Households with hard floors and short carpet want the floor kept clean between weekly cleans, also under beds and sofas where an upright cleaner doesn't reach. They need a robot vacuum cleaner that runs alone, takes dust and hair from the open floor and along skirting boards, turns back at furniture and stairs, and returns to a charging dock. The owner empties it and cleans hair from it without tools. Its top must wipe clean and resist scratches from chair rungs.

The maker moulds plastics and assembles small appliances by hand. Its moulds take straight slides only, and its line has no station for threaded inserts.

Two neighbours already exist. The battery pack is 14.4 V, 2.6 Ah, 72 × 37.4 × 37.4 mm. The dock gives 19 V, 0.6 A through two sprung contacts 90 mm apart, about 50 mm behind the robot's front edge, from below.

| Target | Value |
|---|---|
| Yearly volume | 500,000 |
| Height | at most 80 mm |
| Turns on the spot between chair legs (bristles may bend) | 380 mm apart |
| Mass | at most 3.0 kg |
| Dirt held | at least 0.5 litre, 0.2 kg |
| Suction | 1300 Pa |
| Running time at a mean draw of 22 W | 1.6 h |
| Speed | at least 0.25 m/s |
| Thresholds, bevelled at 30° | 16 mm |
| Frontal push that registers as an obstacle | at most 5 N |
| Safety | IEC 60335-2-2 |
| Factory cost | at most €50 |

The designer's answer:

**A circle that turns on its own middle**

The 380 mm gap settles the outline. A square body centred on its axle, with its corners within a radius of 190 mm, is only 269 mm wide. A round body with its drive axle on the diameter sweeps nothing but itself, so I can use a body of 325 mm. The rubber band on the bumper reaches a radius of 164 mm, and the swept circle is 328 mm.

The cost aim decides how the robot finds its way. It bounces off what it meets, guided by a bumper, infrared eyes and three drop sensors, with no camera or scanning turret. A turret would also have to fit in the few millimetres left under the height limit.

**Seventy-two millimetres, from the floor up**

The battery is the tallest thing I can't change. Clearance 10, floor 2, pack 37.4, cushion gap 1.1 and roof 2 come to 52.5 mm. The main board lies at 54.5, its tallest sockets end at 62.2, and the deck starts at 66. With 2 mm of deck and 2.5 mm of glass the lid is at 70.5; the bumper's crest is highest, at 72.4.

The top is toughened glass. A bare moulded lid would save most of its 400 g, but would scratch. A ring of foam tape holds the glass and lets the plastic shell under it grow and shrink.

The fan has to lie flat. Its scroll measures 74 × 78 mm, and even a robot of 80 mm would have only about 61 mm between floor and deck for a standing one. Lying down, the scroll is 11 mm high with the motor beneath it. At 15,000 rpm the 29 mm impeller radius gives a tip speed of 45.6 m/s. Then ρu² is 1.2 × 45.6² = 2,500 Pa, and 1300 Pa asks for 52 % of it, which is reasonable for backward-curved blades. The shaft power is 0.007 N m × 1,571 rad/s = 11 W, from a 15 W brushless motor. This is the one motor where I pay for brushless, because of its speed; the other five are brushed.

Air enters at the roller, passes the bin and its filter, crosses a flat duct to the fan's eye, and leaves through the body to the slots in the side panels.

**Wheels that drop**

On a sill the body can lift off its wheels, so they must follow. Each gear case is itself the swing arm, with the motor at its pivot. Three stages of 11 to 44 teeth give 64 to 1, hence up to 5600 / 64 = 87.5 rpm; at 85 rpm a 65 mm tyre gives 0.29 m/s. Two stages of 8 to 1 would need an 88-tooth gear at the axle. At module 0.7 its tip radius is 31.5 mm, and with a 1.8 mm case wall it would reach below the floor.

The arm is 49.5 mm long and swings 30°, so the wheel drops 24.8 mm. The spring pulls with 10.6 N on a 28.5 mm horn: 10.6 × 28.5 / 49.5 = 6.1 N at the tyre. That is less than the 10 N that rest on each wheel, so the arm stays against its upper stop on a flat floor.

With a full bin the robot weighs 27.5 N, and about 12 N rest on each wheel. Carpet drag of 0.15 of the weight needs 27.5 × 0.15 / 2 × 0.0325 = 0.07 N m a wheel, against 0.1 N m rated. A 30° bevel needs 12 × 0.5 × 0.0325 = 0.20 N m, above the rating but below the 0.3 N m peak. At that peak the last pinion's teeth carry 0.3 / 0.0154 = 19.5 N, about 16 MPa at the root. At rest, the overhung wheel loads the bronze axle bush with about 20 N, or 0.5 MPa.

The gears are moulded, acetal running against nylon. The arms are ABS; their covers are glass-filled PBT.

**Sweeping to the wall**

Two side brushes reach 64 mm from spindles 105 mm off the middle, so the bristles pass the body's widest point by 6.5 mm. Two stages of 10 to 48 turn them at about 155 rpm. Their rated 0.03 N m is 0.47 N at the bristle tips.

The roller is 140 mm long, with 40 tufts and two soft blades in chevrons that sweep toward the middle, where the suction mouth is. Gearing of 5.9 to 1 gives 1,100 rpm; 0.045 N m at that speed is 5.2 W from a 10 W motor. Its shaft doesn't float, so on uneven carpet the whole body sets its height.

**Keeping the nose down**

The bin sits behind the axle. With 0.2 kg of dirt I estimate the centre of mass at 13 mm ahead of the axle. Four steel plates over the caster, about 245 g in all, make most of that: without them it would be about 4 mm, and a brisk start could lift the nose.

**Touch and edges**

The bumper slides back 3 mm on two springs and cuts a light gate after 1 mm. Each spring has 0.21 N/mm and 5 mm of preload, so the gate trips at 2 × 0.21 × 6 = 2.5 N. The springs can't absorb a collision: the robot carries 0.11 J at 0.29 m/s, and they take under 0.01 J. The lower strip's inner rim therefore lands on the chassis' front wall, and a rubber band softens the outside.

**Moulds and screws**

At this volume the shells and cases are moulded, and so are the gears, but for three brass motor pinions. Walls are about 2 mm with 0.6° of draft, and openings where mould halves meet lean 3°. The top shell's side slots face sideways, so one straight slide forms each whole panel. Screws form their own threads in moulded posts, as there is no insert station. Soft seals are die-cut, flat weights stamped, and the glass, motors, sensors and pleated filter bought.

**Wiring, assembly and service**

Each motor and sensor has its own lead and plug at the edge of one main board. Free loops let the wheel motors swing with their arms. The pack's plus and minus run doubled, 3 A a contact, for the 5.5 A of a jam.

Gear cases and fan are built as units, then set into the chassis from above: roller drive, fan, wheels, side drives, sensor bar, board. The top closes with eight screws from below, and the bumper slides on from the front. The bin goes in before the top, and the owner's other parts come last. The bin draws out backward on a latch, the side brushes click on, and the roller lies under a guard with two finger latches. The battery door takes a screwdriver.

**Check**

- Volume: not shown. The processes suit it, but mould cavities and hand-assembly hours must be worked out.
- Height: met, 72.4 mm.
- Turning gap: met, 328 mm.
- Mass: met, 2.6 kg.
- Dirt: not shown. The bin's room is about 0.56 litre: 0.52 under the lid's seam and 0.10 in the lid, less 0.06 for the filter tray. But the mouth ends at 33 mm and the filter starts at 38.5 mm, so dirt may choke them sooner. If a filling trial with 0.5 litre and 0.2 kg does so, both must sit higher.
- Suction: to be tested; filter and leaks will take their share.
- Dust and hair: pick-up is still to be measured on hard floor, short carpet and along skirting boards.
- Running time: met on nominal capacity, 14.4 × 2.6 / 22 = 1.7 h. With every motor at its rated load the pack gives 2.5 A, and lasts about 1 h.
- Speed: met, 0.29 m/s.
- Thresholds: to be tested. The front ramp brings the chassis' edge to 17 mm, but spans only 70°. Met more obliquely, the edge is at 14 mm, lands on the 30° bevel and has to slide up its last 2 mm. At 45° it lifts about what the caster bears, 25.5 − 2 × 10 = 5.5 N. With friction guessed at 0.3 that takes a push of 5.5 × tan 47° = 6 N, and tyres with a guessed grip of 0.5 give 0.5 × 20 = 10 N. On the bevel itself the wheels need tan 30° = 0.58, so with that grip they would slip: the tyres need a grippier compound or tread. The robot must still be driven at the sill from all forward angles with its side brushes turning, as their soft arms hang lower than the edge.
- Obstacle push: met from in front, 2.5 N before friction. Knocks on the flank are to be tested.
- Stairs: to be tested. With the caster trailing, at the worst approach angle a drop sensor leads the nearest support by about 24 mm, or at least 0.08 s.
- Dock: contacts met, with two plated pads, 22 × 19 mm and 90 mm apart, centred 51 mm behind the front. Homing stays open: three 38 kHz receivers are fitted, but the buyer must say whether the dock sends a signal.
- Owner's care and top: care is met, no tools for bin, brushes and roller. The glass wipes clean, but scratch resistance is missed: the moulded rim, bumper crest, button and its bezel stand 0.9 to 1.9 mm above it, where a rung can scrape them. They must be lowered or hard-coated.
- Safety: to be tested. The housing over the pack is part of the chassis, which in plain ABS could feed a fire. The chassis is therefore moulded in flame-retardant ABS, like the battery door, though it costs more. Before release it must pass the fire tests, and its snap fits must be tested too.
- Cost: not costed; parts, moulds and assembly must be priced against the €50 before release. Bounce navigation, five brushed motors, moulded gears and self-threading screws serve it.

design.py (build123d, millimetres) builds the pieces and their assembly, and ends with product, the parts list, where each made piece names the folder of its shop programs. Its other words: bodies: what moves as one, the first standing still; joins: how the copies of a body hold; joints: a tree, each at 0 in the pose drawn; stops: copies that meet at the end of a range; couples: gears, screws, belts and cables; followers: pushed along until they touch; rolls: how it runs on the floor; springs: their two ends; cables: drawn only; order: each copy with the way it comes from, and how far; show: about six seconds of the product at work; along: threaded on before the wire is fixed; limbs: a latch, tab or flap that bends as part of its piece; yearly: how many are made in a year; spec: the ratings, loads, sizes and flows of such a product; drives: what moves each axis; tools: tool points with their payload. Part 1 of 4:

FILE: design.py
"""Slim robot vacuum cleaner: x to its right, y forward, z up, the origin on the floor between the drive wheels."""
from functools import cache
from math import acos, atan2, cos, degrees, hypot, pi, radians, sin, sqrt, tan

from build123d import *


SIDES = (1, -1)  # right, left
WALL, DRAFT, PLAY = 2, 0.6, 0.2
LEAN = tan(radians(DRAFT))
COVE, RIB_COVE = WALL / 2, WALL / 4  # radii of inside corners, between walls and at the roots of ribs and posts
SHUT_OFF = 3  # the lean of an opening's sides, where the mould's halves shut on each other

# Body
BODY_R, FLOOR, DISH_R, DISH_Z, SKIRT_Z = 161, 10, 145, 19, 25
FRONT_R, FRONT_TOP, SEAM_Y = 152, 32.5, 2
NOSE_R, NOSE_ANGLES = 139, (55, 125)  # the ramp that rides up a threshold of 16
DECK, RIM_Z, SHOULDER_Z, RIM_TOP, LIP_R, LIP_Z = 66, 64.2, 66.3, 72, 146.5, 70
GLASS_R, GLASS_T = 143.5, 2.5
GLASS_TOP = DECK + WALL + GLASS_T
TAPE_R, TAPE_W, TAPE_T, TAPE_GROOVE_W, TAPE_Z = 137, 10, 0.5, 11.2, DECK + WALL - 0.4  # the foam tape under the glass, which lets the shell grow and shrink
VENT_Y, VENT_H, VENT_PITCH, VENT_FIRST = (-104.5, -9.5), 2, 3.6, 7.1
STRIP_Z, STRIP_H, STRIP_R, FILM = 46.2, 7.6, 159.9, 1
BUTTON_Y, BUTTON_L, BUTTON_W, BEZEL_W, BUTTON_TRAVEL, BUTTON_LASH = 82, 26, 16, 3.5, 0.3, 0.4
BODY_SCREWS = [(s * x, y) for s in SIDES for x, y in ((53, 91), (76, 27), (147, -14), (108, -96))]
BODY_JOINT_Z, POST_D, POST_BORE, POST_HOLE = 52, 11, 7.4, 3.9  # screws and heads have 1 of room
SOCKET_L, SOCKET_W, SOCKET_DEPTH, SOCKET_LEAD_IN = 7.3, 6.3, 1.5, 10
FLOOR_T, RIB_H = 2.6, 8
FLOOR_RIBS = [(-1, 96.5, 13, 14.5), (-1, 60, 30.5, 32), (17, 18.5, -15, 43), (59, 60.5, -15, 66), (50, 96.5, 59, 60.5), (20, 60, 98, 99.5),
              (89, 158, -85, -83.5), (89, 158, -75, -73.5), (89, 140, -108, -106.5), (137, 159, -28, -26.5)]  # x0, x1, y0, y1
DECK_RIBS = [(-1, 92, -52, -50.8), (66, 67.2, -51, 24), (89, 140, -48, -46.8)]
TYRE_RELIEF = 0.9  # the deck is thinned over each tyre

# Bumper
BUMPER_R, BUMPER_WALL, BUMPER_TOP, BUMPER_END, BUMPER_TRAVEL = 162.5, 2.3, 72.4, 6.3, 3
WINDOW_Z, WINDOW_END, BAND_Z, BAND_T = (39, 57.5), 11.5, (29, 38.5), 1.5
WINDOW_R = BUMPER_R - FILM - 0.1
BUMPER_SCREW_R, BUMPER_SCREW_ANGLES = 158, (12, 42, 68, 112, 138, 168)
TONGUE_X, TONGUE_W, TONGUE_PEG_Y, PEG_D, BUMPER_FLOAT, BUMPER_YAW = 46, 13, 140, 6, 2, 0.8
LEDGE_X, LEDGE_Y, LEDGE_T, LEDGE_GAP = 146, (18, 67), 2.2, 0.6  # at each end of the bumper, under the top shell's skirt
BUMPER_SPRING_X, BUMPER_SPRING_Y, BUMPER_SPRING_Z = 20, (139.5, 157.5), 38.2
CARRIER_Z, CARRIER_R, CARRIER_END = 33, 146, 34
CARRIER_SCREWS = [(s * x, y) for s in SIDES for x, y in ((31, 129), (74, 119))]
EYE_R, EYE_ANGLES, EYE_PEGS = 142, (38, 50, 76, 104, 130, 142), 8
REAR_EYE_R, REAR_EYE_ANGLES = 150, (-28, 208)
GATE_X, GATE_Y, GATE_GAP, GATE_TRIP = 56, 124.5, 8, 1  # a paddle cuts its beam after 1; a knock on the flank moves it 1.9
DROP_SENSORS = [(142.5, 22, 90), (-142.5, 22, 90), (0, 145, 0)]  # x, y, heading
DROP_SEAT_Z = 20

# Bin
BIN_ANGLE, BIN_X, BIN_Y, BIN_SEAM, BIN_TOP, BIN_R = 45.5, 87.6, -58, 50, 63.6, 160.8
BAY_X, RAIL_X, BAY_Y, BAY_TOP, BULKHEAD_Y = 88, 84, -56, 62, -50
MOUTH_X, MOUTH_Z, MOUTH_R, SEAL_W, SEAL_T = 36, (18, 33), 4, 3, 3.3
FLAP_X, FLAP_Z, FLAP_T, FLAP_SWING = MOUTH_X + 3, (16, 38), 0.5, 60
HINGE_X, HINGE_Y, LID_OPEN, BIN_OUT, BIN_OVERTRAVEL = 70, -54.8, 204.1, 230, 0.6
GASKET_T, GASKET_GAP, WELL_WALL = 1.5, 1.1, (29, -135)  # the lid's gasket, and the wall by which it passes the latch
CATCH_W, CATCH_Y, CATCH_Z, CATCH_DEPTH, CATCH_SWING = 18, -136.2, 52, 0.7, 7  # the edge of the lid that the catch holds
LATCH_X, LATCH_Z, LATCH_Y, LATCH_TRAVEL = 17.5, (41.5, 61), -143.3, 3
LATCH_BOX_X, LATCH_BOX_Y, LATCH_RIB, LATCH_LEAD_IN = 25, -139, 2, 26
LATCH_SPRING_Y, LATCH_SPRING_Z, LATCH_PEG_H = -151, 26, 2.5
TRAY_X, TRAY_Y, TRAY_Z, TRAY_WALL = 50, (-108, -60.2), (38.5, 52.8), 1.5
TRAY_BARB_W, TRAY_BARB, TRAY_TAB_W = 12, 0.9, 22
MESH_T, FOAM_T, PLEAT_T = 0.5, 3, 9.2

# Drive wheels: three spur stages of 11 to 44 in a swing arm, 64 to 1
WHEEL_R, WHEEL_W, TRACK, RIM_R, TREAD_BLOCKS = 32.5, 17, 215, 28.5, 24
WHEEL_MODULES, WHEEL_PINION, WHEEL_GEAR, SHIFT = (0.5, 0.6, 0.7), 11, 44, 0.35
WHEEL_STEPS = [m * (WHEEL_PINION + WHEEL_GEAR) / 2 for m in WHEEL_MODULES]
ARM_LENGTH = sum(WHEEL_STEPS)
ARM_PINS = (-WHEEL_STEPS[0], -WHEEL_STEPS[0] - WHEEL_STEPS[1])
ARM_X, ARM_W, ARM_SPLIT, ARM_NOSE_R, ARM_TAIL_R, ARM_WALL, ARM_DROP = 117.5, 17.5, 12, 14.8, 18.3, 1.8, 30
ARM_EARS = [(-3, -17.6), (-63, 16), (-63, -16)]
JOURNAL_D, TRUNNION_D, HORN_H, HORN_R, HORN_T, HORN_PIN_END = 27.4, 8, 28.5, 4, 7.1, 13.8
WELL_X, WELL_Y, SHELF_TOP, HOUSING_TOP, SKIRT_NOTCH_Y = (97.5, 136), (-34.5, 65.3), 52.8, DECK - PLAY, 57.5
HOUSING_SCREWS = [(92, 28), (141.4, 39), (108, -40)]
SPRING_X, SPRING_POST_Y, SPRING_PIN_D = 128, -28.5, 4.4
SWITCH_X, SWITCH_FACE_Y, SWITCH_TRAVEL, SWITCH_LEAD_Z = 120.4, 30.5, 0.8, 62

# Side brushes: two spur stages of 10 to 48, 23 to 1
BRUSH_X, BRUSH_Y, BRUSH_SKEW, BRUSH_REACH = 105, 83, 20, 64
SIDE_RISE, BRUSH_DISH_R = 3, (15, 22)  # each brush turns in a dish of the floor, on which its drive stands
SIDE_MODULE, SIDE_PINION, SIDE_GEAR = 0.5, 10, 48
SIDE_STEP = SIDE_MODULE * (SIDE_PINION + SIDE_GEAR) / 2
SIDE_Z, SIDE_TOP, SIDE_LID, SIDE_R, SIDE_SQUARE = 15, 26, 1.8, 14.6, 4.2
SIDE_EARS = [(SIDE_STEP, 19), (SIDE_STEP, -19), (49, 0)]
FELT_BORE, FELT_D, FELT_T = 6, 13, 1
SQUARE_Z, BEAD_Z, BEAD_H, BEAD_W = (4.6, 9.3), 6.4, 0.4, 2.6
TUFT_ROOT, TUFT_Z, TUFT_DIP, TUFT_D, TUFT_BOUND, BRISTLE_D = 10, 7.2, 18, 2.6, 9, 0.84

# Roller: 13 to 42, then 12 through an idler to 22, 5.9 to 1
ROLLER_Y, ROLLER_Z, ROLLER_X, CORE_R, ROLLER_SQUARE, ROLLER_TWIST = -35, 17.2, 70, 9, 6, -30  # the rows' ends lead their middles
BRISTLE_R, BLADE_R, ROW_X, HOOP_W, HOOP_T = ROLLER_Z + 0.8, ROLLER_Z + 0.5, 67.5, 3, 1.6  # bristles and blades reach into the floor, and bend on it
ROLLER_TUFT_D, ROLLER_TUFT_SEAT, ROLLER_TUFT_BOSS, ROLLER_TUFT_PITCH, ROLLER_TUFT_SWEEP = 2.4, 8, 10.8, 6, -2.4
TUNNEL_R, TUNNEL_X, CAP_X, CAP_W, SHAFT_SLOT = 19, (-77, 75), (-82, -72), 14, 10.5
ROLLER_MODULE, ROLLER_TEETH = 0.6, dict(pinion=13, gear=42, small=12, idler=23, output=22)
IDLER_AT = ROLLER_MODULE * (ROLLER_TEETH["output"] + ROLLER_TEETH["idler"]) / 2
CLUSTER_AT = IDLER_AT + ROLLER_MODULE * (ROLLER_TEETH["idler"] + ROLLER_TEETH["small"]) / 2
MOTOR_AT = CLUSTER_AT + ROLLER_MODULE * (ROLLER_TEETH["gear"] + ROLLER_TEETH["pinion"]) / 2
GEARBOX_X, GEARBOX_W, GEARBOX_RISE, GEARBOX_R = 78, 13, 40, 9.5
SOCKET_BUSH, TAIL_BUSH, TAIL_BUSH_Z, IDLER_PIN, IDLER_PIN_Z = (11, 14, 2.5), (4, 6, 4), 8.3, (3, 9), -0.7
GEARBOX_FEET = [(71.5, -30, 46), (71.5, 14, 28)]
GEARBOX_SCREWS = [(9, 12.7), (33, -16.2), (55.6, 0)]
GUARD_Z, GUARD_HOOK_X, GUARD_HOOK_Y, GUARD_HOOK_W, GUARD_BARB = 7, 71.5, ROLLER_Y - TUNNEL_R + 0.3, 6, 1
GUARD_LATCH_X, GUARD_LATCH_Y, GUARD_LATCH_W, GUARD_LATCH_TOP, GUARD_CATCH_Z, GUARD_SWING = 47, (-13.1, -5.8), 14, 27.5, 16, 7
SCRAPER_STUDS, STUD_D, STUD_HEAD_D, STUD_NECK = [(20 * k, -54.7) for k in range(-3, 4)], 1.6, 2.6, 1.6

# Fan, under the closed lid
FAN_X, FAN_Y, FAN_TURN, IMPELLER_R, IMPELLER_BLADES, EYE_D = -24, 0, 30, 29, 21, 26
SCROLL_Z, SCROLL_TOP, FAN_WALL, OUTLET_L = 40, 51, 1.6, 42
FAN_EARS, FAN_POST_R, FAN_PLATE_Z, FAN_SHAFT_END = [(46, -4), (-42, 4)], 15.5, 29, 19.4
DUCT_X, DUCT_Y, DUCT_TOP, DUCT_NOSE_R, DUCT_EAR_Z = 46, -55.9, 64, 22, 58
DUCT_SEAL_W, DUCT_SEAL_T, GROMMET_H, SLEEVE_H = 2.8, 3, 2 * WALL + FAN_WALL, 5.6
DUCT_CUSHION_W = 8
DUCT_SCREWS = [(-50.5, -41), (41, -38), (-2.5, 15.5)]

# Caster, supply and boards
CASTER_Y, CASTER_TRAIL, CASTER_R, CASTER_W, CASTER_WELL_R, CASTER_ROOF, STEM_D = 113, 7, 10, 17, 25.2, 29, 5
BATTERY_Y, BATTERY_L, BATTERY_W, DOOR_X, DOOR_Y = 63.5, 72, 37.4, 49, (24, 85.5)
DOOR_SCREWS = [(44, 57), (-44, 57)]
BATTERY_ROOF, CUSHION_L, CUSHION_W = FLOOR + WALL + BATTERY_W + GASKET_GAP, 60, 18
PLUG_BAY, PLUG_BAY_Z, PACK_SOCKET_AT = (4, 34, 27, 46), 34, (22, 35)
PAD_X, PAD_Y, PAD_L, PAD_W, PAD_T, TAB_W, TAB_L = 45, 113, 22, 19, 0.4, 6, 3.5
TAB_RISE = WALL - 2 * PAD_T + 0.75 * pi * PAD_T + TAB_L  # before it is folded
ROCKER_AT, ROCKER_Z = (110, -57), 15.5
WEIGHT_AT, WEIGHT_R, WEIGHT_BACK, WEIGHT_T, WEIGHT_PLATES, WEIGHT_Z, WEIGHT_HOLES = (-112, -59), 19, 12, 3, 2, 21, [(9, 0), (-9, 0)]
NOSE_WEIGHT_X, NOSE_WEIGHT_Y, NOSE_WEIGHT_SLOT, NOSE_WEIGHTS, NOSE_WEIGHT_SCREWS = 41, (90, 124), 11, 4, [(33, 102), (-33, 102)]
NOSE_WEIGHT_Z, WEIGHT_HOLE_D = CASTER_ROOF + WALL, 3.4
BOARD_X, BOARD_Y, BOARD_Z, BOARD_T, BOARD_CORNER = 60, (30, 129), 54.5, 1.6, 14
BOARD_SCREWS = [(46, 45), (-46, 45), (0, 124)]
KEY_BOARD_L, KEY_BOARD_W, KEY_BOARD_Z, KEY_BOARD_T, KEY_SCREW_X = 48, 24, 60.5, 1, 19.5
GEAR_GATES = dict(first=(6.6, 0, 2.8), second=(8, 0, 14.9), side=(6.6, 0, 25.3), roller=(7.5, 0, 12.4))  # level with the hub's end
THINNING, MOTOR_SHAFT = 0.08, 2  # backlash of each gear, in modules
PIN_SEAT, HINGE_SEAT = 1.97, 1.987  # seats of 2 mm pins, which are knurled or lie between blind holes; polycarbonate bears less
SMALL_PILOT, LARGE_PILOT = 1.75, 2.3  # for thread-forming screws of 2.2 and 2.9


# ---------------------------------------------------------------- sketches and features that many pieces use
def polar(r, angle, centre=(0, 0)):
    return centre[0] + r * cos(radians(angle)), centre[1] + r * sin(radians(angle))


def rotated(point, angle, origin=(0, 0)):
    return polar(hypot(*point), angle + degrees(atan2(point[1], point[0])), origin)


def rect(x0, x1, y0, y1, r=0):
    with BuildSketch() as s:
        with Locations(((x0 + x1) / 2, (y0 + y1) / 2)):
            Rectangle(abs(x1 - x0), abs(y1 - y0))
        if r:
            fillet(s.vertices(), r)
    return s.sketch


def centred(length, width, at=(0, 0), r=0, angle=0):
    return rect(-length / 2, length / 2, -width / 2, width / 2, r).moved(Location((*at, 0), angle))


def oval(length, width, at=(0, 0), angle=0):
    with BuildSketch() as s:
        with Locations(at):
            SlotOverall(length, width, rotation=angle)
    return s.sketch


def discs(d, *points):
    with BuildSketch() as s:
        with Locations(*(points or [(0, 0)])):
            Circle(d / 2)
    return s.sketch


def outline(*steps):
    """A closed figure: a step is a corner, or (middle, end) for an arc."""
    edges, here = [], steps[0]
    for step in (*steps[1:], steps[0]):
        if isinstance(step[0], tuple):
            edges.append(Edge.make_three_point_arc(here, *step))
            here = step[1]
        elif hypot(step[0] - here[0], step[1] - here[1]) > 1e-6:
            edges.append(Edge.make_line(here, step))
            here = step
    with BuildSketch() as s:
        make_face(edges)
    return s.sketch


def wrap(*circles):
    """The figure that a band makes round circles (x, y, r), taken counterclockwise."""
    pairs = list(zip(circles, circles[1:] + circles[:1]))
    normals = [degrees(atan2(b[1] - a[1], b[0] - a[0]) - acos((a[2] - b[2]) / hypot(b[0] - a[0], b[1] - a[1]))) for a, b in pairs]
    steps = []
    for (x, y, r), start, end in zip(circles, normals[-1:] + normals, normals):
        steps += [polar(r, start, (x, y)), (polar(r, start + (end - start) % 360 / 2, (x, y)), polar(r, end, (x, y)))]
    return outline(*steps)


def sector(r0, r1, a0, a1):
    middle = (a0 + a1) / 2
    return outline(polar(r0, a0), polar(r1, a0), (polar(r1, middle), polar(r1, a1)), polar(r0, a1), (polar(r0, middle), polar(r0, a0)))


def tip_radius(count, module, shift):
    return module * (count / 2 + 1 + min(shift, 0.2))


def teeth(count, module, shift=0, gap_at_180=False):
    """Involute spur teeth of 20 degrees."""
    pressure, pitch = radians(20), module * count / 2
    base, root = pitch * cos(pressure), pitch - module * (1.25 - shift)
    tip, start = tip_radius(count, module, shift), max(base, root)

    def half(r):
        roll = acos(min(base / r, 1))
        return degrees((pi / 2 + 2 * shift * tan(pressure) - THINNING) / count + tan(pressure) - pressure - tan(roll) + roll)

    steps, mid = [], (start + tip) / 2
    for k in range(count):
        a = 360 * k / count + (180 + 180 / count if gap_at_180 else 0)
        steps += [polar(root, a - half(start)), polar(start, a - half(start)), (polar(mid, a - half(mid)), polar(tip, a - half(tip))),
                  polar(tip, a + half(tip)), (polar(mid, a + half(mid)), polar(start, a + half(start))), polar(root, a + half(start))]
    return outline(*steps)


def prism(sketch, z0, z1, draft=DRAFT, on=Plane.XY):
    """The sketch at level z0, extruded to z1; it narrows on the way by its draft."""
    solids = []
    for face in sketch.faces():
        solid = extrude(face if face.normal_at().Z > 0 else -face, abs(z1 - z0), taper=draft, mode=Mode.PRIVATE).solid()
        solids.append((solid if z1 > z0 else solid.mirror(Plane.XY)).moved(on.location * Pos(0, 0, z0)))
    return solids[0] if len(solids) == 1 else Part(solids)


def turned(*profile, start=0, end=360):
    """A profile of (r, z), revolved about Z."""
    face = outline(*profile).face().moved(Rot(0, 0, start) * Plane.XZ.location)
    return revolve(face, Axis.Z, end - start, mode=Mode.PRIVATE).solid()


def pad(sketch, z0, z1, draft=DRAFT, on=Plane.XY):
    add(prism(sketch, z0, z1, draft, on))


def pocket(sketch, z0, z1, draft=DRAFT, on=Plane.XY):
    add(prism(sketch, z0, z1, draft, on), mode=Mode.SUBTRACT)


def domed(sketch, z0, z1, r=COVE, draft=DRAFT):
    """A prism whose far end is rounded: a pocket's room with its inside corners, or the housing over it."""
    solid = prism(sketch, z0, z1, draft)
    return solid.fillet(r, solid.edges().group_by(Axis.Z)[-1 if z1 > z0 else 0])


def coved(room, r=COVE, way=1):
    """A room that is open upward, or downward (way -1), with all its edges rounded but those of its mouth."""
    return room.fillet(r, room.edges() - room.edges().group_by(Axis.Z)[-1 if way > 0 else 0])


def roots(shape, z, way=1):
    """The inside corners in which walls rise from the flat faces at level z, or hang from them (way -1)."""
    flats = [face for face in shape.faces().filter_by(Plane.XY) if abs(face.center().Z - z) < 0.01 and face.normal_at().Z * way > 0]
    borders = {edge for face in flats for edge in face.edges()}
    walls = [face for face in shape.faces() if any((corner.Z - z) * way > 0.01 for corner in face.vertices())]
    return ShapeList(edge for face in walls for edge in face.edges() if edge in borders and abs(face.normal_at(edge @ 0.5).Z) < 0.9)


def upright_corners(shape):
    """The inside corners in which two walls meet."""
    normals = {}
    for face in shape.faces():
        for edge in face.edges().filter_by(lambda edge: abs((edge % 0.5).Z) > 0.9):
            normals.setdefault(edge, []).append(face.normal_at(edge @ 0.5))
    corners = {edge: pair for edge, pair in normals.items() if len(pair) == 2 and pair[0].dot(pair[1]) < 0.8}
    return ShapeList(edge for edge, (a, b) in corners.items() if shape.is_inside(edge @ 0.5 + (a - b) * 0.1))


def bores(d, points, mouth, floor, lead=0.3):
    """Holes with a lead-in at the mouth: straight, but for the screws' pilots, which have draft."""
    way = 1 if floor > mouth else -1
    narrowing = LEAN * abs(floor - mouth) if d in (SMALL_PILOT, LARGE_PILOT) else 0
    hole = turned((0, mouth), (d / 2 + lead, mouth), (d / 2, mouth + way * lead), (d / 2 - narrowing, floor), (0, floor))
    return [hole.moved(Pos(*point)) for point in points]


def bore(d, points, mouth, floor, lead=0.3):
    add(bores(d, points, mouth, floor, lead), mode=Mode.SUBTRACT)


def both(points):
    return [(s * x, y) for s in SIDES for x, y in points]


ACROSS = Plane.YZ  # sketches in (y, z), levels along x
AHEAD = Plane((0, 0, 0), x_dir=(0, 0, 1), z_dir=(0, 1, 0))  # sketches in (z, x), levels along y

# ---------------------------------------------------------------- where the modules stand
ARMS = {s: Plane((s * ARM_X, ARM_LENGTH, WHEEL_R), x_dir=(0, 1, 0), z_dir=(s, 0, 0)).location for s in SIDES}
AXLES = {s: ARMS[s] * Pos(-ARM_LENGTH, 0) for s in SIDES}
SIDE_DRIVES = {s: Location((s * BRUSH_X, BRUSH_Y, SIDE_RISE), 90 + s * (90 - BRUSH_SKEW)) for s in SIDES}
GEARBOX = Plane((GEARBOX_X, ROLLER_Y, ROLLER_Z), x_dir=(0, 1, 0), z_dir=(1, 0, 0)).location
TRAIN = GEARBOX * Rot(0, 0, GEARBOX_RISE)
ROLLER = Pos(-GEARBOX_X, 0) * TRAIN
FAN = Location((FAN_X, FAN_Y, 0), FAN_TURN)
FAN_POSTS = [polar(FAN_POST_R, 90 - FAN_TURN + 120 * k) for k in range(3)]
FAN_MOUNTS = [rotated(ear, FAN_TURN, (FAN_X, FAN_Y)) for ear in FAN_EARS]
SIDE_MOUNTS = [tuple((SIDE_DRIVES[s] * Pos(*ear)).position)[:2] for s in SIDES for ear in SIDE_EARS]
WEIGHT_SCREWS = [(WEIGHT_AT[0] + x, WEIGHT_AT[1] + y) for x, y in WEIGHT_HOLES]
BUMPER_SCREWS = [polar(BUMPER_SCREW_R, a) for a in BUMPER_SCREW_ANGLES]
EYE_Z = CARRIER_Z + WALL


def eye_pegs(r, angles):
    return [rotated((r, s * EYE_PEGS / 2), a) for a in angles for s in SIDES]


def bin_wedge(angle=BIN_ANGLE):
    return outline((0, 0), polar(260, -90 - angle), (0, -300), polar(260, -90 + angle))


def dish_underside(r=DISH_R, z=FLOOR, reach=250):
    """What lies outside the cone by which the floor rises to the rim."""
    slope = (DISH_Z - FLOOR) / (BODY_R - DISH_R)
    return turned((r - 1 / slope, z - 1), (reach, z - 1), (reach, z + (reach - r) * slope))


def nose_underside(r=NOSE_R, z=FLOOR):
    """What lies under the ramp in front; its ends lean."""
    return dish_underside(r, z) & prism(outline((0, 0), *[polar(300, angle) for angle in NOSE_ANGLES]), FLOOR - 1, DECK + 10, SHUT_OFF)


# ---------------------------------------------------------------- chassis
def tunnel(r, x0, x1):
    """The roller's arch: round in front, square behind."""
    centre, low = (ROLLER_Y, ROLLER_Z), FLOOR - (r == TUNNEL_R)
    arch = outline((ROLLER_Y + r + 0.1, low), polar(r, 0.6, centre), (polar(r, 45, centre), polar(r, 90, centre)),
                   (ROLLER_Y - r + 0.3, ROLLER_Z + r), (ROLLER_Y - r, low))
    return (prism(arch, x0 - 1, x1 + 1, 0, ACROSS) & prism(rect(x0, x1, -70, 0), low, 45)).solid()


def mouth(grow=0):
    return rect(MOUTH_Z[0] - grow, MOUTH_Z[1] + grow, -MOUTH_X - grow, MOUTH_X + grow, MOUTH_R + grow)


def hook_windows():
    """In the tunnel's rear wall, for the roller guard's hooks."""
    return [rect(MOUTH_Z[0], MOUTH_Z[0] + 4, s * (GUARD_HOOK_X - GUARD_HOOK_W / 2 - 0.3), s * (GUARD_HOOK_X + GUARD_HOOK_W / 2 + 0.2)) for s in SIDES]


def brush_dishes(grow=0):
    top, foot = (r + grow / 3 for r in BRUSH_DISH_R)
    low, high = FLOOR - (not grow), FLOOR + SIDE_RISE + grow
    edge = high - SIDE_RISE - 0.1
    runout = [(foot + 2.4, low), (foot + 2.4, edge), ((foot + 0.5, edge + 0.3), (foot - 1.2, edge + 0.9))] if grow else [(foot, low), (foot, edge)]  # inside, it blends into the floor
    dish = turned((0, low), *runout, ((top + 3.7, high - 1), (top, high)), (0, high))
    return [dish.moved(Pos(s * BRUSH_X, BRUSH_Y)) for s in SIDES]


def peg_window(x):
    """The springs centre a bumper peg in its point; behind that the peg floats sideways and back, and never ends the travel."""
    r, y = (PEG_D + PLAY) / 2, TONGUE_PEG_Y - PLAY / 2
    flank, back = y - BUMPER_FLOAT, y - BUMPER_TRAVEL - 0.6
    return wrap((x, y, r), (x - BUMPER_FLOAT, flank, r), (x - BUMPER_FLOAT, back, r), (x + BUMPER_FLOAT, back, r), (x + BUMPER_FLOAT, flank, r))


def gearbox_seat():
    """The floor is cut to the gear case's round end, and locates it along and across the roller."""
    ends = GEARBOX_X - 0.1, GEARBOX_X + GEARBOX_W + WALL + 0.1
    cradle = prism(gearbox_plan(-0.1).moved(Pos(ROLLER_Y, ROLLER_Z)), *ends, 0, ACROSS) & prism(rect(0, 200, -60, 0), FLOOR + 0.8, FLOOR + FLOOR_T + 0.1, 0)
    return [cradle.solid(), prism(rect(*ends, ROLLER_Y - 7.1, ROLLER_Y + 9), FLOOR + 1, FLOOR - 1, 0)]


@cache
def chassis_pockets():
    """The hollows that open downward."""
    below = FLOOR - 1
    caster_well = domed(discs(2 * CASTER_WELL_R, (0, CASTER_Y)), below, CASTER_ROOF) - prism(discs(STEM_D + 4.6, (0, CASTER_Y)), CASTER_ROOF + 1, CASTER_ROOF - 1)
    return [
        coved(tunnel(TUNNEL_R, *TUNNEL_X), COVE, -1),
        prism(rect(CAP_X[0] - 6.3, TUNNEL_X[0] + 2, ROLLER_Y - CAP_W / 2 - 0.2, ROLLER_Y + CAP_W / 2 + 0.2), below, ROLLER_Z + CAP_W / 2),
        prism(centred(5, SHAFT_SLOT, (TUNNEL_X[1] + 1, ROLLER_Y)), below, ROLLER_Z + 5, SHUT_OFF),
        caster_well.solid(),
        domed(centred(BATTERY_L + 2.8, BATTERY_W + 2, (0, BATTERY_Y), 2), below, BATTERY_ROOF),
        domed(rect(*PLUG_BAY, 2), below, PLUG_BAY_Z),
        prism(rect(-DOOR_X, DOOR_X, *DOOR_Y, 4), below, FLOOR + WALL),
        *prism(discs(8, *DOOR_SCREWS), below, FLOOR + 2 * WALL).solids(),
        *bores(SMALL_PILOT, DOOR_SCREWS, FLOOR + 2 * WALL - 0.1, FLOOR + 10.5, 0.4),
        *prism(discs(POST_BORE, *BODY_SCREWS), below, BODY_JOINT_Z - WALL).solids(),
        *prism(discs(4.4, *BOARD_SCREWS[:2]), below, BOARD_Z - 11).solids(),
        prism(discs(3.2, BOARD_SCREWS[2]), CASTER_ROOF - 1, BOARD_Z - 11),
        domed(centred(23, 17, ROCKER_AT, 1), below, ROCKER_Z, RIB_COVE),
        *[prism(centred(17, 7, (x, y), 1, heading), below, DROP_SEAT_Z - WALL) for x, y, heading in DROP_SENSORS],
        *[prism(centred(TONGUE_W + 6.2, 31, (s * TONGUE_X, TONGUE_PEG_Y + 6), 1.5), below, SKIRT_Z + PLAY, SHUT_OFF) for s in SIDES],
        *[domed(centred(GUARD_LATCH_W + 2, 20.6, (s * GUARD_LATCH_X, GUARD_LATCH_Y[0] + 9.8), 1), below, GUARD_CATCH_Z - WALL, RIB_COVE) for s in SIDES],  # room for a finger
        *[prism(centred(PAD_L + 9, PAD_W + 8, at, 5) - centred(PAD_L + 2, PAD_W + 3, at, 2), below, FLOOR + 0.5, 0) for at in both([(PAD_X, PAD_Y)])],  # the pads' frames
        *brush_dishes(),
    ]


def wheel_well_ears(side, d):
    """Three screw ears round a wheel well, each tied to its wall."""
    ways = ((1, 0), (-1, 0), (0, 1))
    return [oval(d + 1.6, d, (side * (x + 0.8 * u), y + 0.8 * v), 90 * v) for (x, y), (u, v) in zip(HOUSING_SCREWS, ways)]


def saddles(side):
    """The two bearings of a swing arm, split between chassis and wheel housing."""
    pivot = (ARM_LENGTH, WHEEL_R)
    return [prism(discs(d + PLAY, pivot), side * (x - 4), side * (x + 4), 0, ACROSS) for d, x in ((JOURNAL_D, WELL_X[0]), (TRUNNION_D, WELL_X[1]))]


def boss_sockets():
    """For the top shell's bosses. The inner four are slots that point to the middle, and centre the shell however it shrinks; the outer four stand clear."""
    mouth_z = BODY_JOINT_Z + SOCKET_DEPTH
    slots = [oval(SOCKET_L, SOCKET_W, (x, y), degrees(atan2(y, x))) for x, y in BODY_SCREWS if abs(x) < BAY_X]
    return [*[prism(slot, BODY_JOINT_Z, mouth_z, -SOCKET_LEAD_IN) for slot in slots],
            *bores(SOCKET_L, [(x, y) for x, y in BODY_SCREWS if abs(x) > BAY_X], mouth_z, BODY_JOINT_Z)]


def battery_housing():
    step = FLOOR + 2 * WALL
    with BuildPart() as housing:
        pad(rect(-DOOR_X - WALL, DOOR_X + WALL, DOOR_Y[0] - WALL, DOOR_Y[1] + WALL, 6), FLOOR, step)
        add([domed(centred(BATTERY_L + 6.8, BATTERY_W + 6, (0, BATTERY_Y), 4), FLOOR, BATTERY_ROOF + WALL, COVE + WALL),
             prism(rect(*(edge + k * WALL for edge, k in zip(PLUG_BAY, (-1, 1, -1, 0))), 4), FLOOR, PLUG_BAY_Z + WALL)])
        fillet(roots(housing.part, step), COVE)
        pad(discs(11.4, *DOOR_SCREWS), FLOOR, step + WALL)
    return housing.part


def bay_walls():
    return [prism(rect(s * BAY_X, s * (BAY_X + 2.6), -131.5, BULKHEAD_Y + 2), FLOOR, BAY_TOP) for s in SIDES]


def chassis_rim():
    root = FLOOR + FLOOR_T
    tip = turned((BODY_R - 5.6, FLOOR), (BODY_R - 1, FLOOR), (BODY_R - 1, BAY_TOP), (BODY_R - 5, BAY_TOP), start=180, end=360)
    with BuildPart() as rim:
        add(turned((DISH_R - 0.5, FLOOR), (BODY_R - 0.1, FLOOR), (BODY_R - 0.3, SKIRT_Z), (BODY_R - 2.3, SKIRT_Z), (BODY_R - 2.4, DISH_Z + 1.4), (DISH_R - 0.5, root)))
        fillet(rim.edges().filter_by(GeomType.CIRCLE).filter_by_position(Axis.Z, DISH_Z, SKIRT_Z - 1), COVE)
        add([turned((FRONT_R - 2.3, FLOOR), (FRONT_R + 2, FLOOR), (FRONT_R + 2, FRONT_TOP), (FRONT_R - WALL, FRONT_TOP), end=180),
             *[prism(rect(s * (FRONT_R - 3), s * (BODY_R - 1), SEAM_Y - 2.3, SEAM_Y + 2), FLOOR, SKIRT_Z) for s in SIDES]])
        add(turned((NOSE_R - 0.5, FLOOR), (FRONT_R - 1.5, FLOOR), (FRONT_R - 1.5, DISH_Z + 0.3), (NOSE_R - 0.5, root), start=NOSE_ANGLES[0] - 1, end=NOSE_ANGLES[1] + 1))
        fillet([edge for edge in rim.edges().filter_by(GeomType.CIRCLE) if abs(edge.radius - FRONT_R + WALL) < 0.5 and edge.center().Z < SKIRT_Z], COVE)
        add([*bay_walls(), *[(tip & prism(rect(s * (BAY_X + 1.2), s * 110, -140, -100), FLOOR, BAY_TOP)).solid() for s in SIDES]])
        fillet([edge for edge in upright_corners(rim.part) if edge.length > SKIRT_Z and BAY_X + 1 < abs(edge.center().X) < BAY_X + 3], COVE)
    return rim.part


def floor_roots(chassis):
    """Where walls, ribs and posts stand on the floor, outside the bin's bay."""
    return [edge for edge in roots(chassis, FLOOR + FLOOR_T) if abs(edge.center().X) > BAY_X + 1 or edge.center().Y > BULKHEAD_Y + 1]


@cache
def make_chassis():
    top = FLOOR + WALL
    rear_pegs = eye_pegs(REAR_EYE_R, REAR_EYE_ANGLES)
    with BuildPart() as chassis:
        # the floor, wider than it ends up, with the wheel wells, and the side walls and bulkhead of the bin's bay
        pad(discs(2 * BODY_R + 20), FLOOR, FLOOR + FLOOR_T, 0)
        add([*[prism(rect(s * (WELL_X[0] - 2.3), s * (WELL_X[1] + 2.3), WELL_Y[0] - 2.3, WELL_Y[1] + 2.3, 3), FLOOR, WHEEL_R) for s in SIDES],
             *[prism(ear, FLOOR, WHEEL_R) for s in SIDES for ear in wheel_well_ears(s, 6.4)[::2]],
             *[prism(centred(8.8, 6.4, point), FLOOR, WHEEL_R) for point in both(HOUSING_SCREWS[1:2])],
             *bay_walls(), prism(rect(-BAY_X - 2.6, BAY_X + 2.6, BULKHEAD_Y, BULKHEAD_Y + 2.6), FLOOR, BAY_TOP)])
        # housings over the hollows of the underside
        add([tunnel(TUNNEL_R + WALL, TUNNEL_X[0] - WALL, TUNNEL_X[1] + WALL),
             prism(rect(CAP_X[0] - 8.3, TUNNEL_X[0], ROLLER_Y - CAP_W / 2 - 2.2, ROLLER_Y + CAP_W / 2 + 2.2), FLOOR, ROLLER_Z + CAP_W / 2 + WALL),
             domed(discs(2 * (CASTER_WELL_R + WALL), (0, CASTER_Y)), FLOOR, CASTER_ROOF + WALL, COVE + WALL),
             prism(centred(27, 21, ROCKER_AT, 3), FLOOR, ROCKER_Z + WALL),
             *[prism(centred(22, 11.4, (x, y), 1, heading), FLOOR, DROP_SEAT_Z) for x, y, heading in DROP_SENSORS[:2]],
             *[prism(centred(TONGUE_W + 9, 23, (s * TONGUE_X, TONGUE_PEG_Y + 0.5), 2), FLOOR, SKIRT_Z + PLAY + WALL) for s in SIDES],
             *[prism(centred(GUARD_LATCH_W + 6, 24, (s * GUARD_LATCH_X, GUARD_LATCH_Y[0] + 10.1), 1), FLOOR, GUARD_CATCH_Z) for s in SIDES]])
        # their corners; beside the gear case the floor has room for the smaller radius only
        fillet([*[edge for edge in floor_roots(chassis.part) if abs(edge.center().X - GEARBOX_X) > WALL], *roots(chassis.part, ROLLER_Z + TUNNEL_R + WALL),
                *[edge for edge in upright_corners(chassis.part) if edge.length > RIB_H and abs(edge.center().X) < WELL_X[1]]], COVE)
        # ribs and posts
        within = prism(discs(2 * BODY_R - 2), 0, DECK, 0)
        add([battery_housing(), *[prism(rect(s * x0, s * x1, y0, y1), FLOOR, top + RIB_H) & within for s in SIDES for x0, x1, y0, y1 in FLOOR_RIBS]])
        on_ledge = roots(chassis.part, top + WALL).filter_by(GeomType.LINE).filter_by_position(Axis.Y, 0, PLUG_BAY[3])
        fillet([*floor_roots(chassis.part), *on_ledge], RIB_COVE)
        add([prism(discs(POST_D, *BODY_SCREWS), FLOOR, BODY_JOINT_Z + SOCKET_DEPTH),
             prism(discs(7.6, *BOARD_SCREWS[:2]), FLOOR, BOARD_Z),
             prism(discs(6.6, BOARD_SCREWS[2]), CASTER_ROOF, BOARD_Z),
             prism(discs(STEM_D + 4.6, (0, CASTER_Y)), CASTER_ROOF, CASTER_ROOF + 11),
             prism(discs(5, *DOOR_SCREWS), top, top + 10),
             prism(discs(6.2, *SIDE_MOUNTS), FLOOR, SIDE_RISE + SIDE_TOP - WALL),
             prism(discs(6.4, *CARRIER_SCREWS), FLOOR, CARRIER_Z),
             prism(discs(6.4, *FAN_MOUNTS), FLOOR, SCROLL_Z - WALL),
             prism(discs(5.2, *rear_pegs), FLOOR, EYE_Z),
             prism(discs(6.4, *WEIGHT_SCREWS), FLOOR, WEIGHT_Z),
             prism(discs(6.4, *NOSE_WEIGHT_SCREWS), FLOOR, NOSE_WEIGHT_Z),
             *[prism(discs(6.4, (x, y)), FLOOR, z) for x, y, z in GEARBOX_FEET]])
        standing_free = [edge for edge in floor_roots(chassis.part) if edge.is_closed and abs(edge.center().Y - DOOR_Y[1]) > POST_D]
        fillet([*standing_free, *roots(chassis.part, CASTER_ROOF + WALL)], RIB_COVE)
        # the dished rim, the front wall, the step between them, and the tips of the bay
        add([chassis_rim(), prism(centred(22, 11.4, DROP_SENSORS[2][:2], 2), FLOOR, DROP_SEAT_Z)])
        # the wells, the bay with the duct's notch, and the seats of the charging pads' tabs
        add([*[prism(rect(s * WELL_X[0], s * WELL_X[1], *WELL_Y, 1), WHEEL_R, top) for s in SIDES],
             prism(centred(2 * DUCT_X + 1, 10, (0, BULKHEAD_Y)), BAY_TOP + 1, SCROLL_TOP - GASKET_GAP),
             prism(rect(-RAIL_X, RAIL_X, -180, BAY_Y), SKIRT_Z + 1, FLOOR - 1),
             prism(rect(-BAY_X - 0.25, BAY_X + 0.25, -180, -110), SKIRT_Z + 1, top),
             domed(rect(-BAY_X, BAY_X, -180, BAY_Y), top + 1, top, RIB_COVE),
             *[prism(centred(TAB_W + 2, PAD_W + 2, (s * PAD_X, PAD_Y)), top + 1, top) for s in SIDES]], mode=Mode.SUBTRACT)
        add(brush_dishes(FLOOR_T))
        add([*chassis_pockets(), prism(discs(FELT_D + 1, *both([(BRUSH_X, BRUSH_Y)])), top + SIDE_RISE + 1, top + SIDE_RISE)], mode=Mode.SUBTRACT)
        # outline: set back for the bumper and for the bin's wings, chamfered below
        front = turned((FRONT_R + 0.25, FLOOR - 1), (200, FLOOR - 1), (200, FRONT_TOP + 1), (FRONT_R - 0.05, FRONT_TOP + 1))
        rear = turned((BODY_R - 2.7, FLOOR - 1), (200, FLOOR - 1), (200, BAY_TOP + 1), (BODY_R - 3.3, BAY_TOP + 1))
        add([front & prism(rect(-220, 220, SEAM_Y - 0.2, 220), FRONT_TOP + 1, FLOOR - 1), rear & prism(bin_wedge(BIN_ANGLE + 0.2), BAY_TOP + 1, FLOOR - 1)], mode=Mode.SUBTRACT)
        add(dish_underside(), mode=Mode.SUBTRACT)
        add(nose_underside(), mode=Mode.SUBTRACT)
        # openings
        through = (top + 1, FLOOR - 1)
        add([*[prism(rect(s * (WELL_X[0] + 0.6), s * (WELL_X[1] - 0.6), WELL_Y[0] + 0.6, ARM_LENGTH + 10, 1), *through) for s in SIDES],
             *saddles(1), *saddles(-1), prism(centred(15.7, 6.2, PACK_SOCKET_AT), PLUG_BAY_Z + 3, PLUG_BAY_Z - 1, 0),
             *gearbox_seat(),
             prism(discs(8, *both([(BRUSH_X, BRUSH_Y)])), top + SIDE_RISE + 1, FLOOR),
             prism(centred(19.2, 12.9, ROCKER_AT), ROCKER_Z + 3, ROCKER_Z - 1, 0),  # the KCD1 rocker's cut-out
             *[prism(centred(15, 5, (x, y), 0, heading), DROP_SEAT_Z + 1, DROP_SEAT_Z - 3, 0) for x, y, heading in DROP_SENSORS],
             *[prism(peg_window(s * TONGUE_X), SKIRT_Z + 3, SKIRT_Z - 1, 0) for s in SIDES],
             *[prism(centred(TAB_W + 0.4, 1.4, (s * PAD_X, PAD_Y + k * (PAD_W / 2 + 0.3))), *through) for s in SIDES for k in SIDES],
             *[prism(centred(GUARD_LATCH_W + 0.6, GUARD_LATCH_Y[1] - GUARD_LATCH_Y[0] + 2 * PLAY, (s * GUARD_LATCH_X, sum(GUARD_LATCH_Y) / 2)), GUARD_CATCH_Z + 1, GUARD_CATCH_Z - 3, 0) for s in SIDES],
             *[prism(window, BAY_Y - 1, BAY_Y + 3, 0, AHEAD) for window in (mouth(), *hook_windows())]], mode=Mode.SUBTRACT)
        # screw holes and seats, cored deep to keep the posts thin
        add([prism(discs(POST_HOLE, *BODY_SCREWS), BODY_JOINT_Z + 1, BODY_JOINT_Z - 3, 0),
             *boss_sockets(),
             *bores(STEM_D + 0.15, [(0, CASTER_Y)], CASTER_ROOF - 1, CASTER_ROOF + 12, 0.45),
             *bores(LARGE_PILOT, BOARD_SCREWS, BOARD_Z, BOARD_Z - 9.2),
             *bores(LARGE_PILOT, both(HOUSING_SCREWS), WHEEL_R, top + 1),
             *bores(LARGE_PILOT, SIDE_MOUNTS, SIDE_RISE + SIDE_TOP - WALL, SIDE_RISE + top + 1),
             *bores(LARGE_PILOT, CARRIER_SCREWS, CARRIER_Z, top + 1),
             *bores(LARGE_PILOT, FAN_MOUNTS[:1], SCROLL_Z - WALL, top + 2),
             *bores(LARGE_PILOT, FAN_MOUNTS[1:], SCROLL_Z - WALL, SCROLL_Z - 11),
             *prism(discs(2.02, *rear_pegs), EYE_Z, top + 6).solids(),
             *bores(LARGE_PILOT, WEIGHT_SCREWS, WEIGHT_Z, top),
             *bores(LARGE_PILOT, NOSE_WEIGHT_SCREWS, NOSE_WEIGHT_Z, top + 1),
             *[bores(LARGE_PILOT, [(x, y)], z, z - depth)[0] for (x, y, z), depth in zip(GEARBOX_FEET, (8.5, 15))]], mode=Mode.SUBTRACT)
    return chassis.part


@cache
def make_battery_door():
    with BuildPart() as door:
        pad(rect(-DOOR_X + 0.3, DOOR_X - 0.3, DOOR_Y[0] + 0.3, DOOR_Y[1] - 0.3, 3.7), FLOOR, FLOOR + WALL)
        pad(discs(7.5, *DOOR_SCREWS), FLOOR + WALL, FLOOR + 2 * WALL)
        pocket(discs(4.8, *DOOR_SCREWS), FLOOR, FLOOR + 2.4)
        bore(2.4, DOOR_SCREWS, FLOOR + 2 * WALL, FLOOR)
        add([prism(centred(BATTERY_L, 1.5, (0, BATTERY_Y + k * (BATTERY_W / 2 - 0.2))), FLOOR + WALL, FLOOR + WALL + 4) for k in SIDES])  # ribs, beside the cells
        for k in (-1, 0, 1):  # thumb grip
            pocket(oval(8, 1.4, (3 * k, DOOR_Y[1] - 8), 90), FLOOR, FLOOR + 0.5)
    return door.part


@cache
def make_battery_cushion():
    with BuildPart() as cushion:
        pad(centred(CUSHION_L, CUSHION_W, r=2), 0, GASKET_T, 0)
    return cushion.part


@cache
def make_weight_plate():
    with BuildPart() as plate:
        pad(outline((WEIGHT_R, 0), (WEIGHT_R, WEIGHT_BACK), (-WEIGHT_R, WEIGHT_BACK), (-WEIGHT_R, 0), ((0, -WEIGHT_R), (WEIGHT_R, 0))), 0, WEIGHT_T, 0)
        fillet(plate.edges().filter_by(Axis.Z).group_by(Axis.Y)[-1], 2)
        pocket(discs(WEIGHT_HOLE_D, *WEIGHT_HOLES), 0, WEIGHT_T, 0)
    return plate.part


@cache
def make_nose_weight():  # the stack over the caster keeps the nose down when the bin is full
    with BuildPart() as plate:
        pad(rect(-NOSE_WEIGHT_X, NOSE_WEIGHT_X, *NOSE_WEIGHT_Y, 3), 0, WEIGHT_T, 0)
        pocket(oval(40 + NOSE_WEIGHT_SLOT, NOSE_WEIGHT_SLOT, (0, CASTER_Y + 20), 90), 0, WEIGHT_T, 0)
        fillet(plate.edges().filter_by(Axis.Z).group_by(Axis.Y)[-1].sort_by_distance((0, CASTER_Y, 0))[:2], 2)
        pocket(discs(WEIGHT_HOLE_D, *NOSE_WEIGHT_SCREWS), 0, WEIGHT_T, 0)
    return plate.part


def bent_strip(t, steps, start):
    """The section of a strip that starts along +x: a step is (straight, inside radius of the quarter turn to the left after it)."""
    inner, outer, here, heading = [polar(t, 90, start)], [start], start, 0
    for length, r in steps:
        here = polar(length, heading, here)
        inner.append(polar(t, heading + 90, here))
        outer.append(here)
        if r:
            centre = polar(r + t, heading + 90, here)
            inner += [polar(r, heading + a, centre) for a in (-45, 0)]
            outer += [polar(r + t, heading + a, centre) for a in (-45, 0)]
            here, heading = outer[-1], heading + 90

    def chain(points):
        return [step for k in range(1, len(points), 3) for step in ([points[k], tuple(points[k + 1:k + 3])] if k + 2 < len(points) else [points[k]])]

    return outline(start, *chain(outer), inner[-1], *chain(inner[::-1]))


@cache
def make_charging_pad(folded=True):  # its two tabs are folded over the chassis floor
    tab = [(WALL - 2 * PAD_T, PAD_T), (TAB_L, 0)] if folded else [(TAB_RISE, 0)]
    with BuildPart() as contact:
        pad(centred(PAD_L, PAD_W - 2 * PAD_T, r=2), 0, PAD_T, 0)
        half = prism(bent_strip(PAD_T, [(PAD_W / 2 - PAD_T, PAD_T), *tab], (0, 0)), -TAB_W / 2, TAB_W / 2, 0, ACROSS)
        add([half, half.moved(Rot(0, 0, 180))])
        if folded:  # an eye for the lead
            pocket(discs(1.4, (0, PAD_W / 2 - PAD_T - TAB_L + 1.5)), WALL, WALL + 1, 0)
        else:
            pocket(discs(1.4, (2 * PAD_T + TAB_RISE - 1.5, 0)), PAD_W / 2 - 1, PAD_W / 2 + 1, 0, AHEAD)
    return contact.part


# ---------------------------------------------------------------- top shell, glass and button
def side_vents():
    """Through the panels: six slots, and the seat of the dark strip with its eye."""
    y, length = sum(VENT_Y) / 2, VENT_Y[1] - VENT_Y[0]

    def cut(figure, r):
        return (prism(figure, 100, 175, 0, ACROSS) & prism(sector(r, 220, -60, 20), 0, DECK, 0)).solid()

    slots = [cut(oval(length, VENT_H, (y, STRIP_Z + k * (VENT_FIRST + n * VENT_PITCH))), BODY_R - 3) for k in SIDES for n in range(3)]
    eye = centred(10, STRIP_H - 2, (polar(BODY_R, REAR_EYE_ANGLES[0])[1], STRIP_Z), 1)
    return [*slots, cut(centred(length, STRIP_H, (y, STRIP_Z), 0.8), STRIP_R), cut(eye, BODY_R - 3)]


def shell_notches():
    """Between the panels: the bin's opening behind, and the bumper's in front."""
    return [prism(bin_wedge(), SKIRT_Z - 1, RIM_Z), prism(rect(-220, 220, SEAM_Y, 220), RIM_TOP + 1, SKIRT_Z - 1)]


def button_oval(grow):
    return oval(BUTTON_L + 2 * grow, BUTTON_W + 2 * grow, (0, BUTTON_Y), 90)

@cache
def make_top_shell():
    seat = [(LIP_R, LIP_Z), (GLASS_R + 0.9, LIP_Z), (GLASS_R + 0.8, DECK + WALL), (0, DECK + WALL), (0, DECK)]
    rim_outside = [(BODY_R + 0.1, SKIRT_Z), (BODY_R - 0.35, SHOULDER_Z), ((156, 70), (149.5, RIM_TOP))]
    rim_inside = [(LIP_R - 0.2, DECK), (LIP_R + 0.2, 67.7), (150, 69.8), (155, 68.3), (BODY_R - 2.7, 65.4), (BODY_R - 2.25, SKIRT_Z)]
    key_screws = both([(KEY_SCREW_X, BUTTON_Y)])
    with BuildPart() as shell:
        add(turned(*seat, *rim_inside, *rim_outside, start=90, end=450))
        circles = shell.edges().filter_by(GeomType.CIRCLE).filter_by_position(Axis.Z, RIM_Z, LIP_Z - 0.1)
        fillet([edge for edge in circles if edge.is_closed and LIP_R < edge.radius < BODY_R - 1], 2 * COVE)  # inside the rim
        for cut in side_vents():
            add([cut, cut.mirror(Plane.YZ)], mode=Mode.SUBTRACT)
        # the rim is closed at both ends
        add(turned((LIP_R - 1, DECK + 1), (LIP_R - 1, RIM_Z), (BODY_R - 1.5, RIM_Z), (BODY_R - 1.5, 66), (155.5, 69.3), (150, 70.8)) & prism(rect(-170, 170, SEAM_Y - 1.6, SEAM_Y + 3), RIM_TOP, RIM_Z))
        bin_notch, bumper_notch = shell_notches()
        add([bin_notch, bumper_notch - prism(discs(2 * LIP_R), DECK, RIM_TOP + 2, 0)], mode=Mode.SUBTRACT)
        # lowered front skirt, over which the bumper slides
        root = (FRONT_R - 2.4 - COVE, DECK - COVE)
        add(turned((LIP_R - 1, DECK), polar(COVE, 90, root), (polar(COVE, 45, root), polar(COVE, 0, root)), (FRONT_R - 2.1, BAY_TOP), (FRONT_R + 0.1, BAY_TOP), (FRONT_R, 67.5), (LIP_R, LIP_Z), (LIP_R - 1, LIP_Z), start=0.5, end=179.5))
        # bosses, the bin's guides and the latch's catch
        add([prism(discs(6.4, *BODY_SCREWS), DECK + 1, BODY_JOINT_Z),
             prism(discs(4.8, *key_screws), DECK + 1, KEY_BOARD_Z + KEY_BOARD_T)])
        fillet([edge for edge in roots(shell.part, DECK, -1) if edge.is_closed], RIB_COVE)
        add([*[prism(rect(s * x0, s * x1, y0, y1), DECK + 1, DECK - 1.5) for s in SIDES for x0, x1, y0, y1 in DECK_RIBS],
             *[prism(rect(s * 59, s * 60.4, -131, -62), DECK + 1, RIM_Z) for s in SIDES],
             prism(rect(-10, 10, LATCH_Y - 4.75, LATCH_Y - 2.75), DECK + 3.4, RIM_Z)])
        add(prism(discs(6.4, *BODY_SCREWS[2::4], *BODY_SCREWS[3::4]), DECK + 1, LIP_Z - 0.1, 0) - prism(discs(2 * LIP_R - 2), DECK, RIM_TOP, 0))
        bore(LARGE_PILOT, BODY_SCREWS, BODY_JOINT_Z, DECK + 0.4)
        bore(SMALL_PILOT, key_screws, KEY_BOARD_Z + KEY_BOARD_T, DECK + WALL)
        # the bezel's spigot stands in a recess, which lines it up with the button's hole; room for grit over the tyres
        pocket(button_oval(2 * PLAY), DECK - 1, DECK + WALL + 1, 0)
        pocket(button_oval(1.7), DECK + WALL + 1, DECK + 1, 0)
        add([prism(centred(WHEEL_W + 1, 26, (s * TRACK / 2, 0), 2), DECK, DECK + TYRE_RELIEF, 30) for s in SIDES], mode=Mode.SUBTRACT)
        # the groove for the glass's tape
        inner, outer = TAPE_R - TAPE_GROOVE_W / 2, TAPE_R + TAPE_GROOVE_W / 2
        groove = turned((inner - 1, TAPE_Z + 1), (inner, TAPE_Z), (outer, TAPE_Z), (outer + 1, TAPE_Z + 1))
        add(groove.fillet(COVE, groove.edges().filter_by(GeomType.CIRCLE).group_by(Axis.Z)[0]), mode=Mode.SUBTRACT)
    return shell.part


@cache
def make_glass():
    with BuildPart() as glass:
        add(turned((0, 0), (GLASS_R, 0), (GLASS_R, GLASS_T - 0.5), (GLASS_R - 0.5, GLASS_T), (0, GLASS_T)))
        pocket(button_oval(2.4), 0, GLASS_T, 0)
    return glass.part


@cache
def make_glass_tape():
    with BuildPart() as tape:
        pad(discs(2 * TAPE_R + TAPE_W), 0, TAPE_T, 0)
        pocket(discs(2 * TAPE_R - TAPE_W), 0, TAPE_T, 0)
    return tape.part


@cache
def make_bezel():
    with BuildPart() as bezel:
        pad(button_oval(BEZEL_W), GLASS_TOP, GLASS_TOP + 1.3)
        chamfer(bezel.edges().group_by(Axis.Z)[-1], 0.7)
        pad(button_oval(1.6), GLASS_TOP, DECK + 1.1)
        chamfer(bezel.edges().group_by(Axis.Z)[0], 0.3)
        pocket(button_oval(PLAY + 0.05), DECK, GLASS_TOP + 2)
    return bezel.part


@cache
def make_button():
    flange = DECK - BUTTON_LASH
    with BuildPart() as button:
        pad(button_oval(1.5), flange - 1.2, flange)
        pad(button_oval(0), flange, GLASS_TOP + 0.9, 1)
        fillet(button.edges().group_by(Axis.Z)[-1], 0.5)
        pocket(button_oval(-1.4), flange - 1.2, GLASS_TOP - 0.6, 1)
        pad(discs(2.4, (0, BUTTON_Y)), GLASS_TOP, KEY_BOARD_Z + KEY_BOARD_T + 4.3, 1)
        fillet(roots(button.part, GLASS_TOP - 0.6, -1), 0.7)
    return button.part


def film(r, start, end, z0, z1):
    """A die-cut strip of infrared-passing sheet, bent to its seat."""
    with BuildPart() as strip:
        pad(sector(r, r + FILM, start, end), z0, z1, 0)
    return strip.part


STRIP_ENDS = [degrees(atan2(y, sqrt(STRIP_R ** 2 - y ** 2))) for y in (VENT_Y[0] + 0.9, VENT_Y[1] - 0.3)]
STRIP_ARC = STRIP_ENDS[1] - STRIP_ENDS[0]
SIDE_FILM = (STRIP_R, -STRIP_ARC / 2, STRIP_ARC / 2, -STRIP_H / 2 + 0.25, STRIP_H / 2 - 0.25)
WINDOW_FILM = (WINDOW_R, WINDOW_END + 0.2, 179.8 - WINDOW_END, WINDOW_Z[0] + 0.3, WINDOW_Z[1] - 0.3)


@cache
def make_side_strip():
    return film(*SIDE_FILM)


# ---------------------------------------------------------------- bumper
@cache
def make_bumper_window():
    return film(*WINDOW_FILM)


def bumper_eyes():
    return [prism(centred(9, 13 * sin(radians(a)) + 2, (STRIP_Z + 1, polar(BUMPER_R - 2, a)[0]), 1.5), 60, 170, 0, AHEAD) for a in (*EYE_ANGLES, 90)]


@cache
def make_bumper():
    inner = BUMPER_R - BUMPER_WALL
    reach = turned((FRONT_R - 2.5, 0), (inner + 0.8, 0), (inner + 0.8, DECK), (FRONT_R - 2.5, DECK), end=180)
    within = prism(discs(2 * inner + 1.6), 0, DECK, 0)
    with BuildPart() as bumper:
        add(turned((BUMPER_R, SKIRT_Z), (BUMPER_R, SHOULDER_Z), ((157.2, 70.3), (149, BUMPER_TOP)), (148, BUMPER_TOP - 0.3), (148, 70.7), (156.2, 68.6), (inner, 65.4), (inner, SKIRT_Z), end=180))
        fillet(bumper.edges().filter_by(GeomType.CIRCLE).filter_by_position(Axis.Z, 65, DECK), 2 * COVE)
        pocket(rect(-170, 170, -1, BUMPER_END), 0, 80, 0)
        # two ledges hold its ends down, and carry the robot when it is picked up by its flanks
        top = BAY_TOP - LEDGE_GAP
        add([prism(rect(top - LEDGE_T, top, s * LEDGE_X, s * BUMPER_R), *LEDGE_Y[::-1], on=AHEAD) & within for s in SIDES])
        fillet(bumper.edges().filter_by(GeomType.ELLIPSE).filter_by_position(Axis.Z, top - LEDGE_T, top), RIB_COVE)
        add(bumper_eyes(), mode=Mode.SUBTRACT)
        # screw bosses, fins that ride on the chassis, sensor paddles and spring seats
        add([prism(wrap((x, y, 2.3), (x, y + 30, 2.7)), SKIRT_Z, DECK, 0) & prism(centred(14.6, 20, (SKIRT_Z, x)), y + 34, y - 3, on=AHEAD) & within for x, y in BUMPER_SCREWS])
        add([prism(centred(2.4, 9, (FRONT_TOP + 1.15, x)), y + 20, y - 12, on=AHEAD) & reach for x, y in both([(42, 146), (124, 88)])])
        add([prism(centred(6, 2.2, (WINDOW_Z[0] + 3, s * GATE_X)), 156, GATE_Y + GATE_TRIP, on=AHEAD) & within for s in SIDES])
        seats = [(BUMPER_SPRING_Z, s * BUMPER_SPRING_X) for s in SIDES]
        add([prism(discs(7.5, *seats), 162, BUMPER_SPRING_Y[1], 1, AHEAD) & within, prism(discs(4.2, *seats), BUMPER_SPRING_Y[1], BUMPER_SPRING_Y[1] - 4, 3, AHEAD)])
        bore(SMALL_PILOT, BUMPER_SCREWS, SKIRT_Z, SKIRT_Z + 5.6)
        # the window's seat
        seat = prism(rect(*WINDOW_Z, -170, 170), 170, polar(WINDOW_R, WINDOW_END)[1], 0, AHEAD)
        add(seat - prism(discs(2 * WINDOW_R), 0, DECK, 0), mode=Mode.SUBTRACT)
    return bumper.part


@cache
def make_bumper_band():
    r = BUMPER_R + BAND_T
    with BuildPart() as band:
        add(turned((BUMPER_R, BAND_Z[0]), (r - 0.6, BAND_Z[0]), (r, BAND_Z[0] + 1), (r, BAND_Z[1] - 1), (r - 0.6, BAND_Z[1]), (BUMPER_R, BAND_Z[1]), start=WINDOW_END, end=180 - WINDOW_END))
    return band.part


@cache
def make_bumper_keeper():
    """The lower strip: its tongues run under the chassis, and their pegs in its windows; its whole inner rim takes a collision, on the chassis' front wall."""
    low, inner = SKIRT_Z - WALL, FRONT_R + BUMPER_TRAVEL + 0.05
    with BuildPart() as keeper:
        add(turned((inner, SKIRT_Z), (inner + 0.05, low), (160.3, low), (160.5, DISH_Z + 0.5), (162.15, DISH_Z + 0.5), (BUMPER_R - 0.2, SKIRT_Z), end=180))
        pocket(rect(-170, 170, -1, BUMPER_END - 0.1), DISH_Z, SKIRT_Z + 1, 0)
        for s in SIDES:
            add(prism(rect(s * (TONGUE_X - TONGUE_W / 2), s * (TONGUE_X + TONGUE_W / 2), TONGUE_PEG_Y - 4.5, 160, 2), SKIRT_Z, low) & prism(discs(2 * inner + 3), 0, DECK, 0))
        pad(discs(PEG_D, *both([(TONGUE_X, TONGUE_PEG_Y)])), SKIRT_Z, SKIRT_Z + 2.8, 0)
        chamfer(keeper.edges().group_by(Axis.Z)[-1], 0.4)
        pocket(discs(PEG_D - 3.2, *both([(TONGUE_X, TONGUE_PEG_Y)])), SKIRT_Z + 2.8, SKIRT_Z)
        pocket(discs(2.4, *BUMPER_SCREWS), low - 0.5, SKIRT_Z, 0)
    return keeper.part
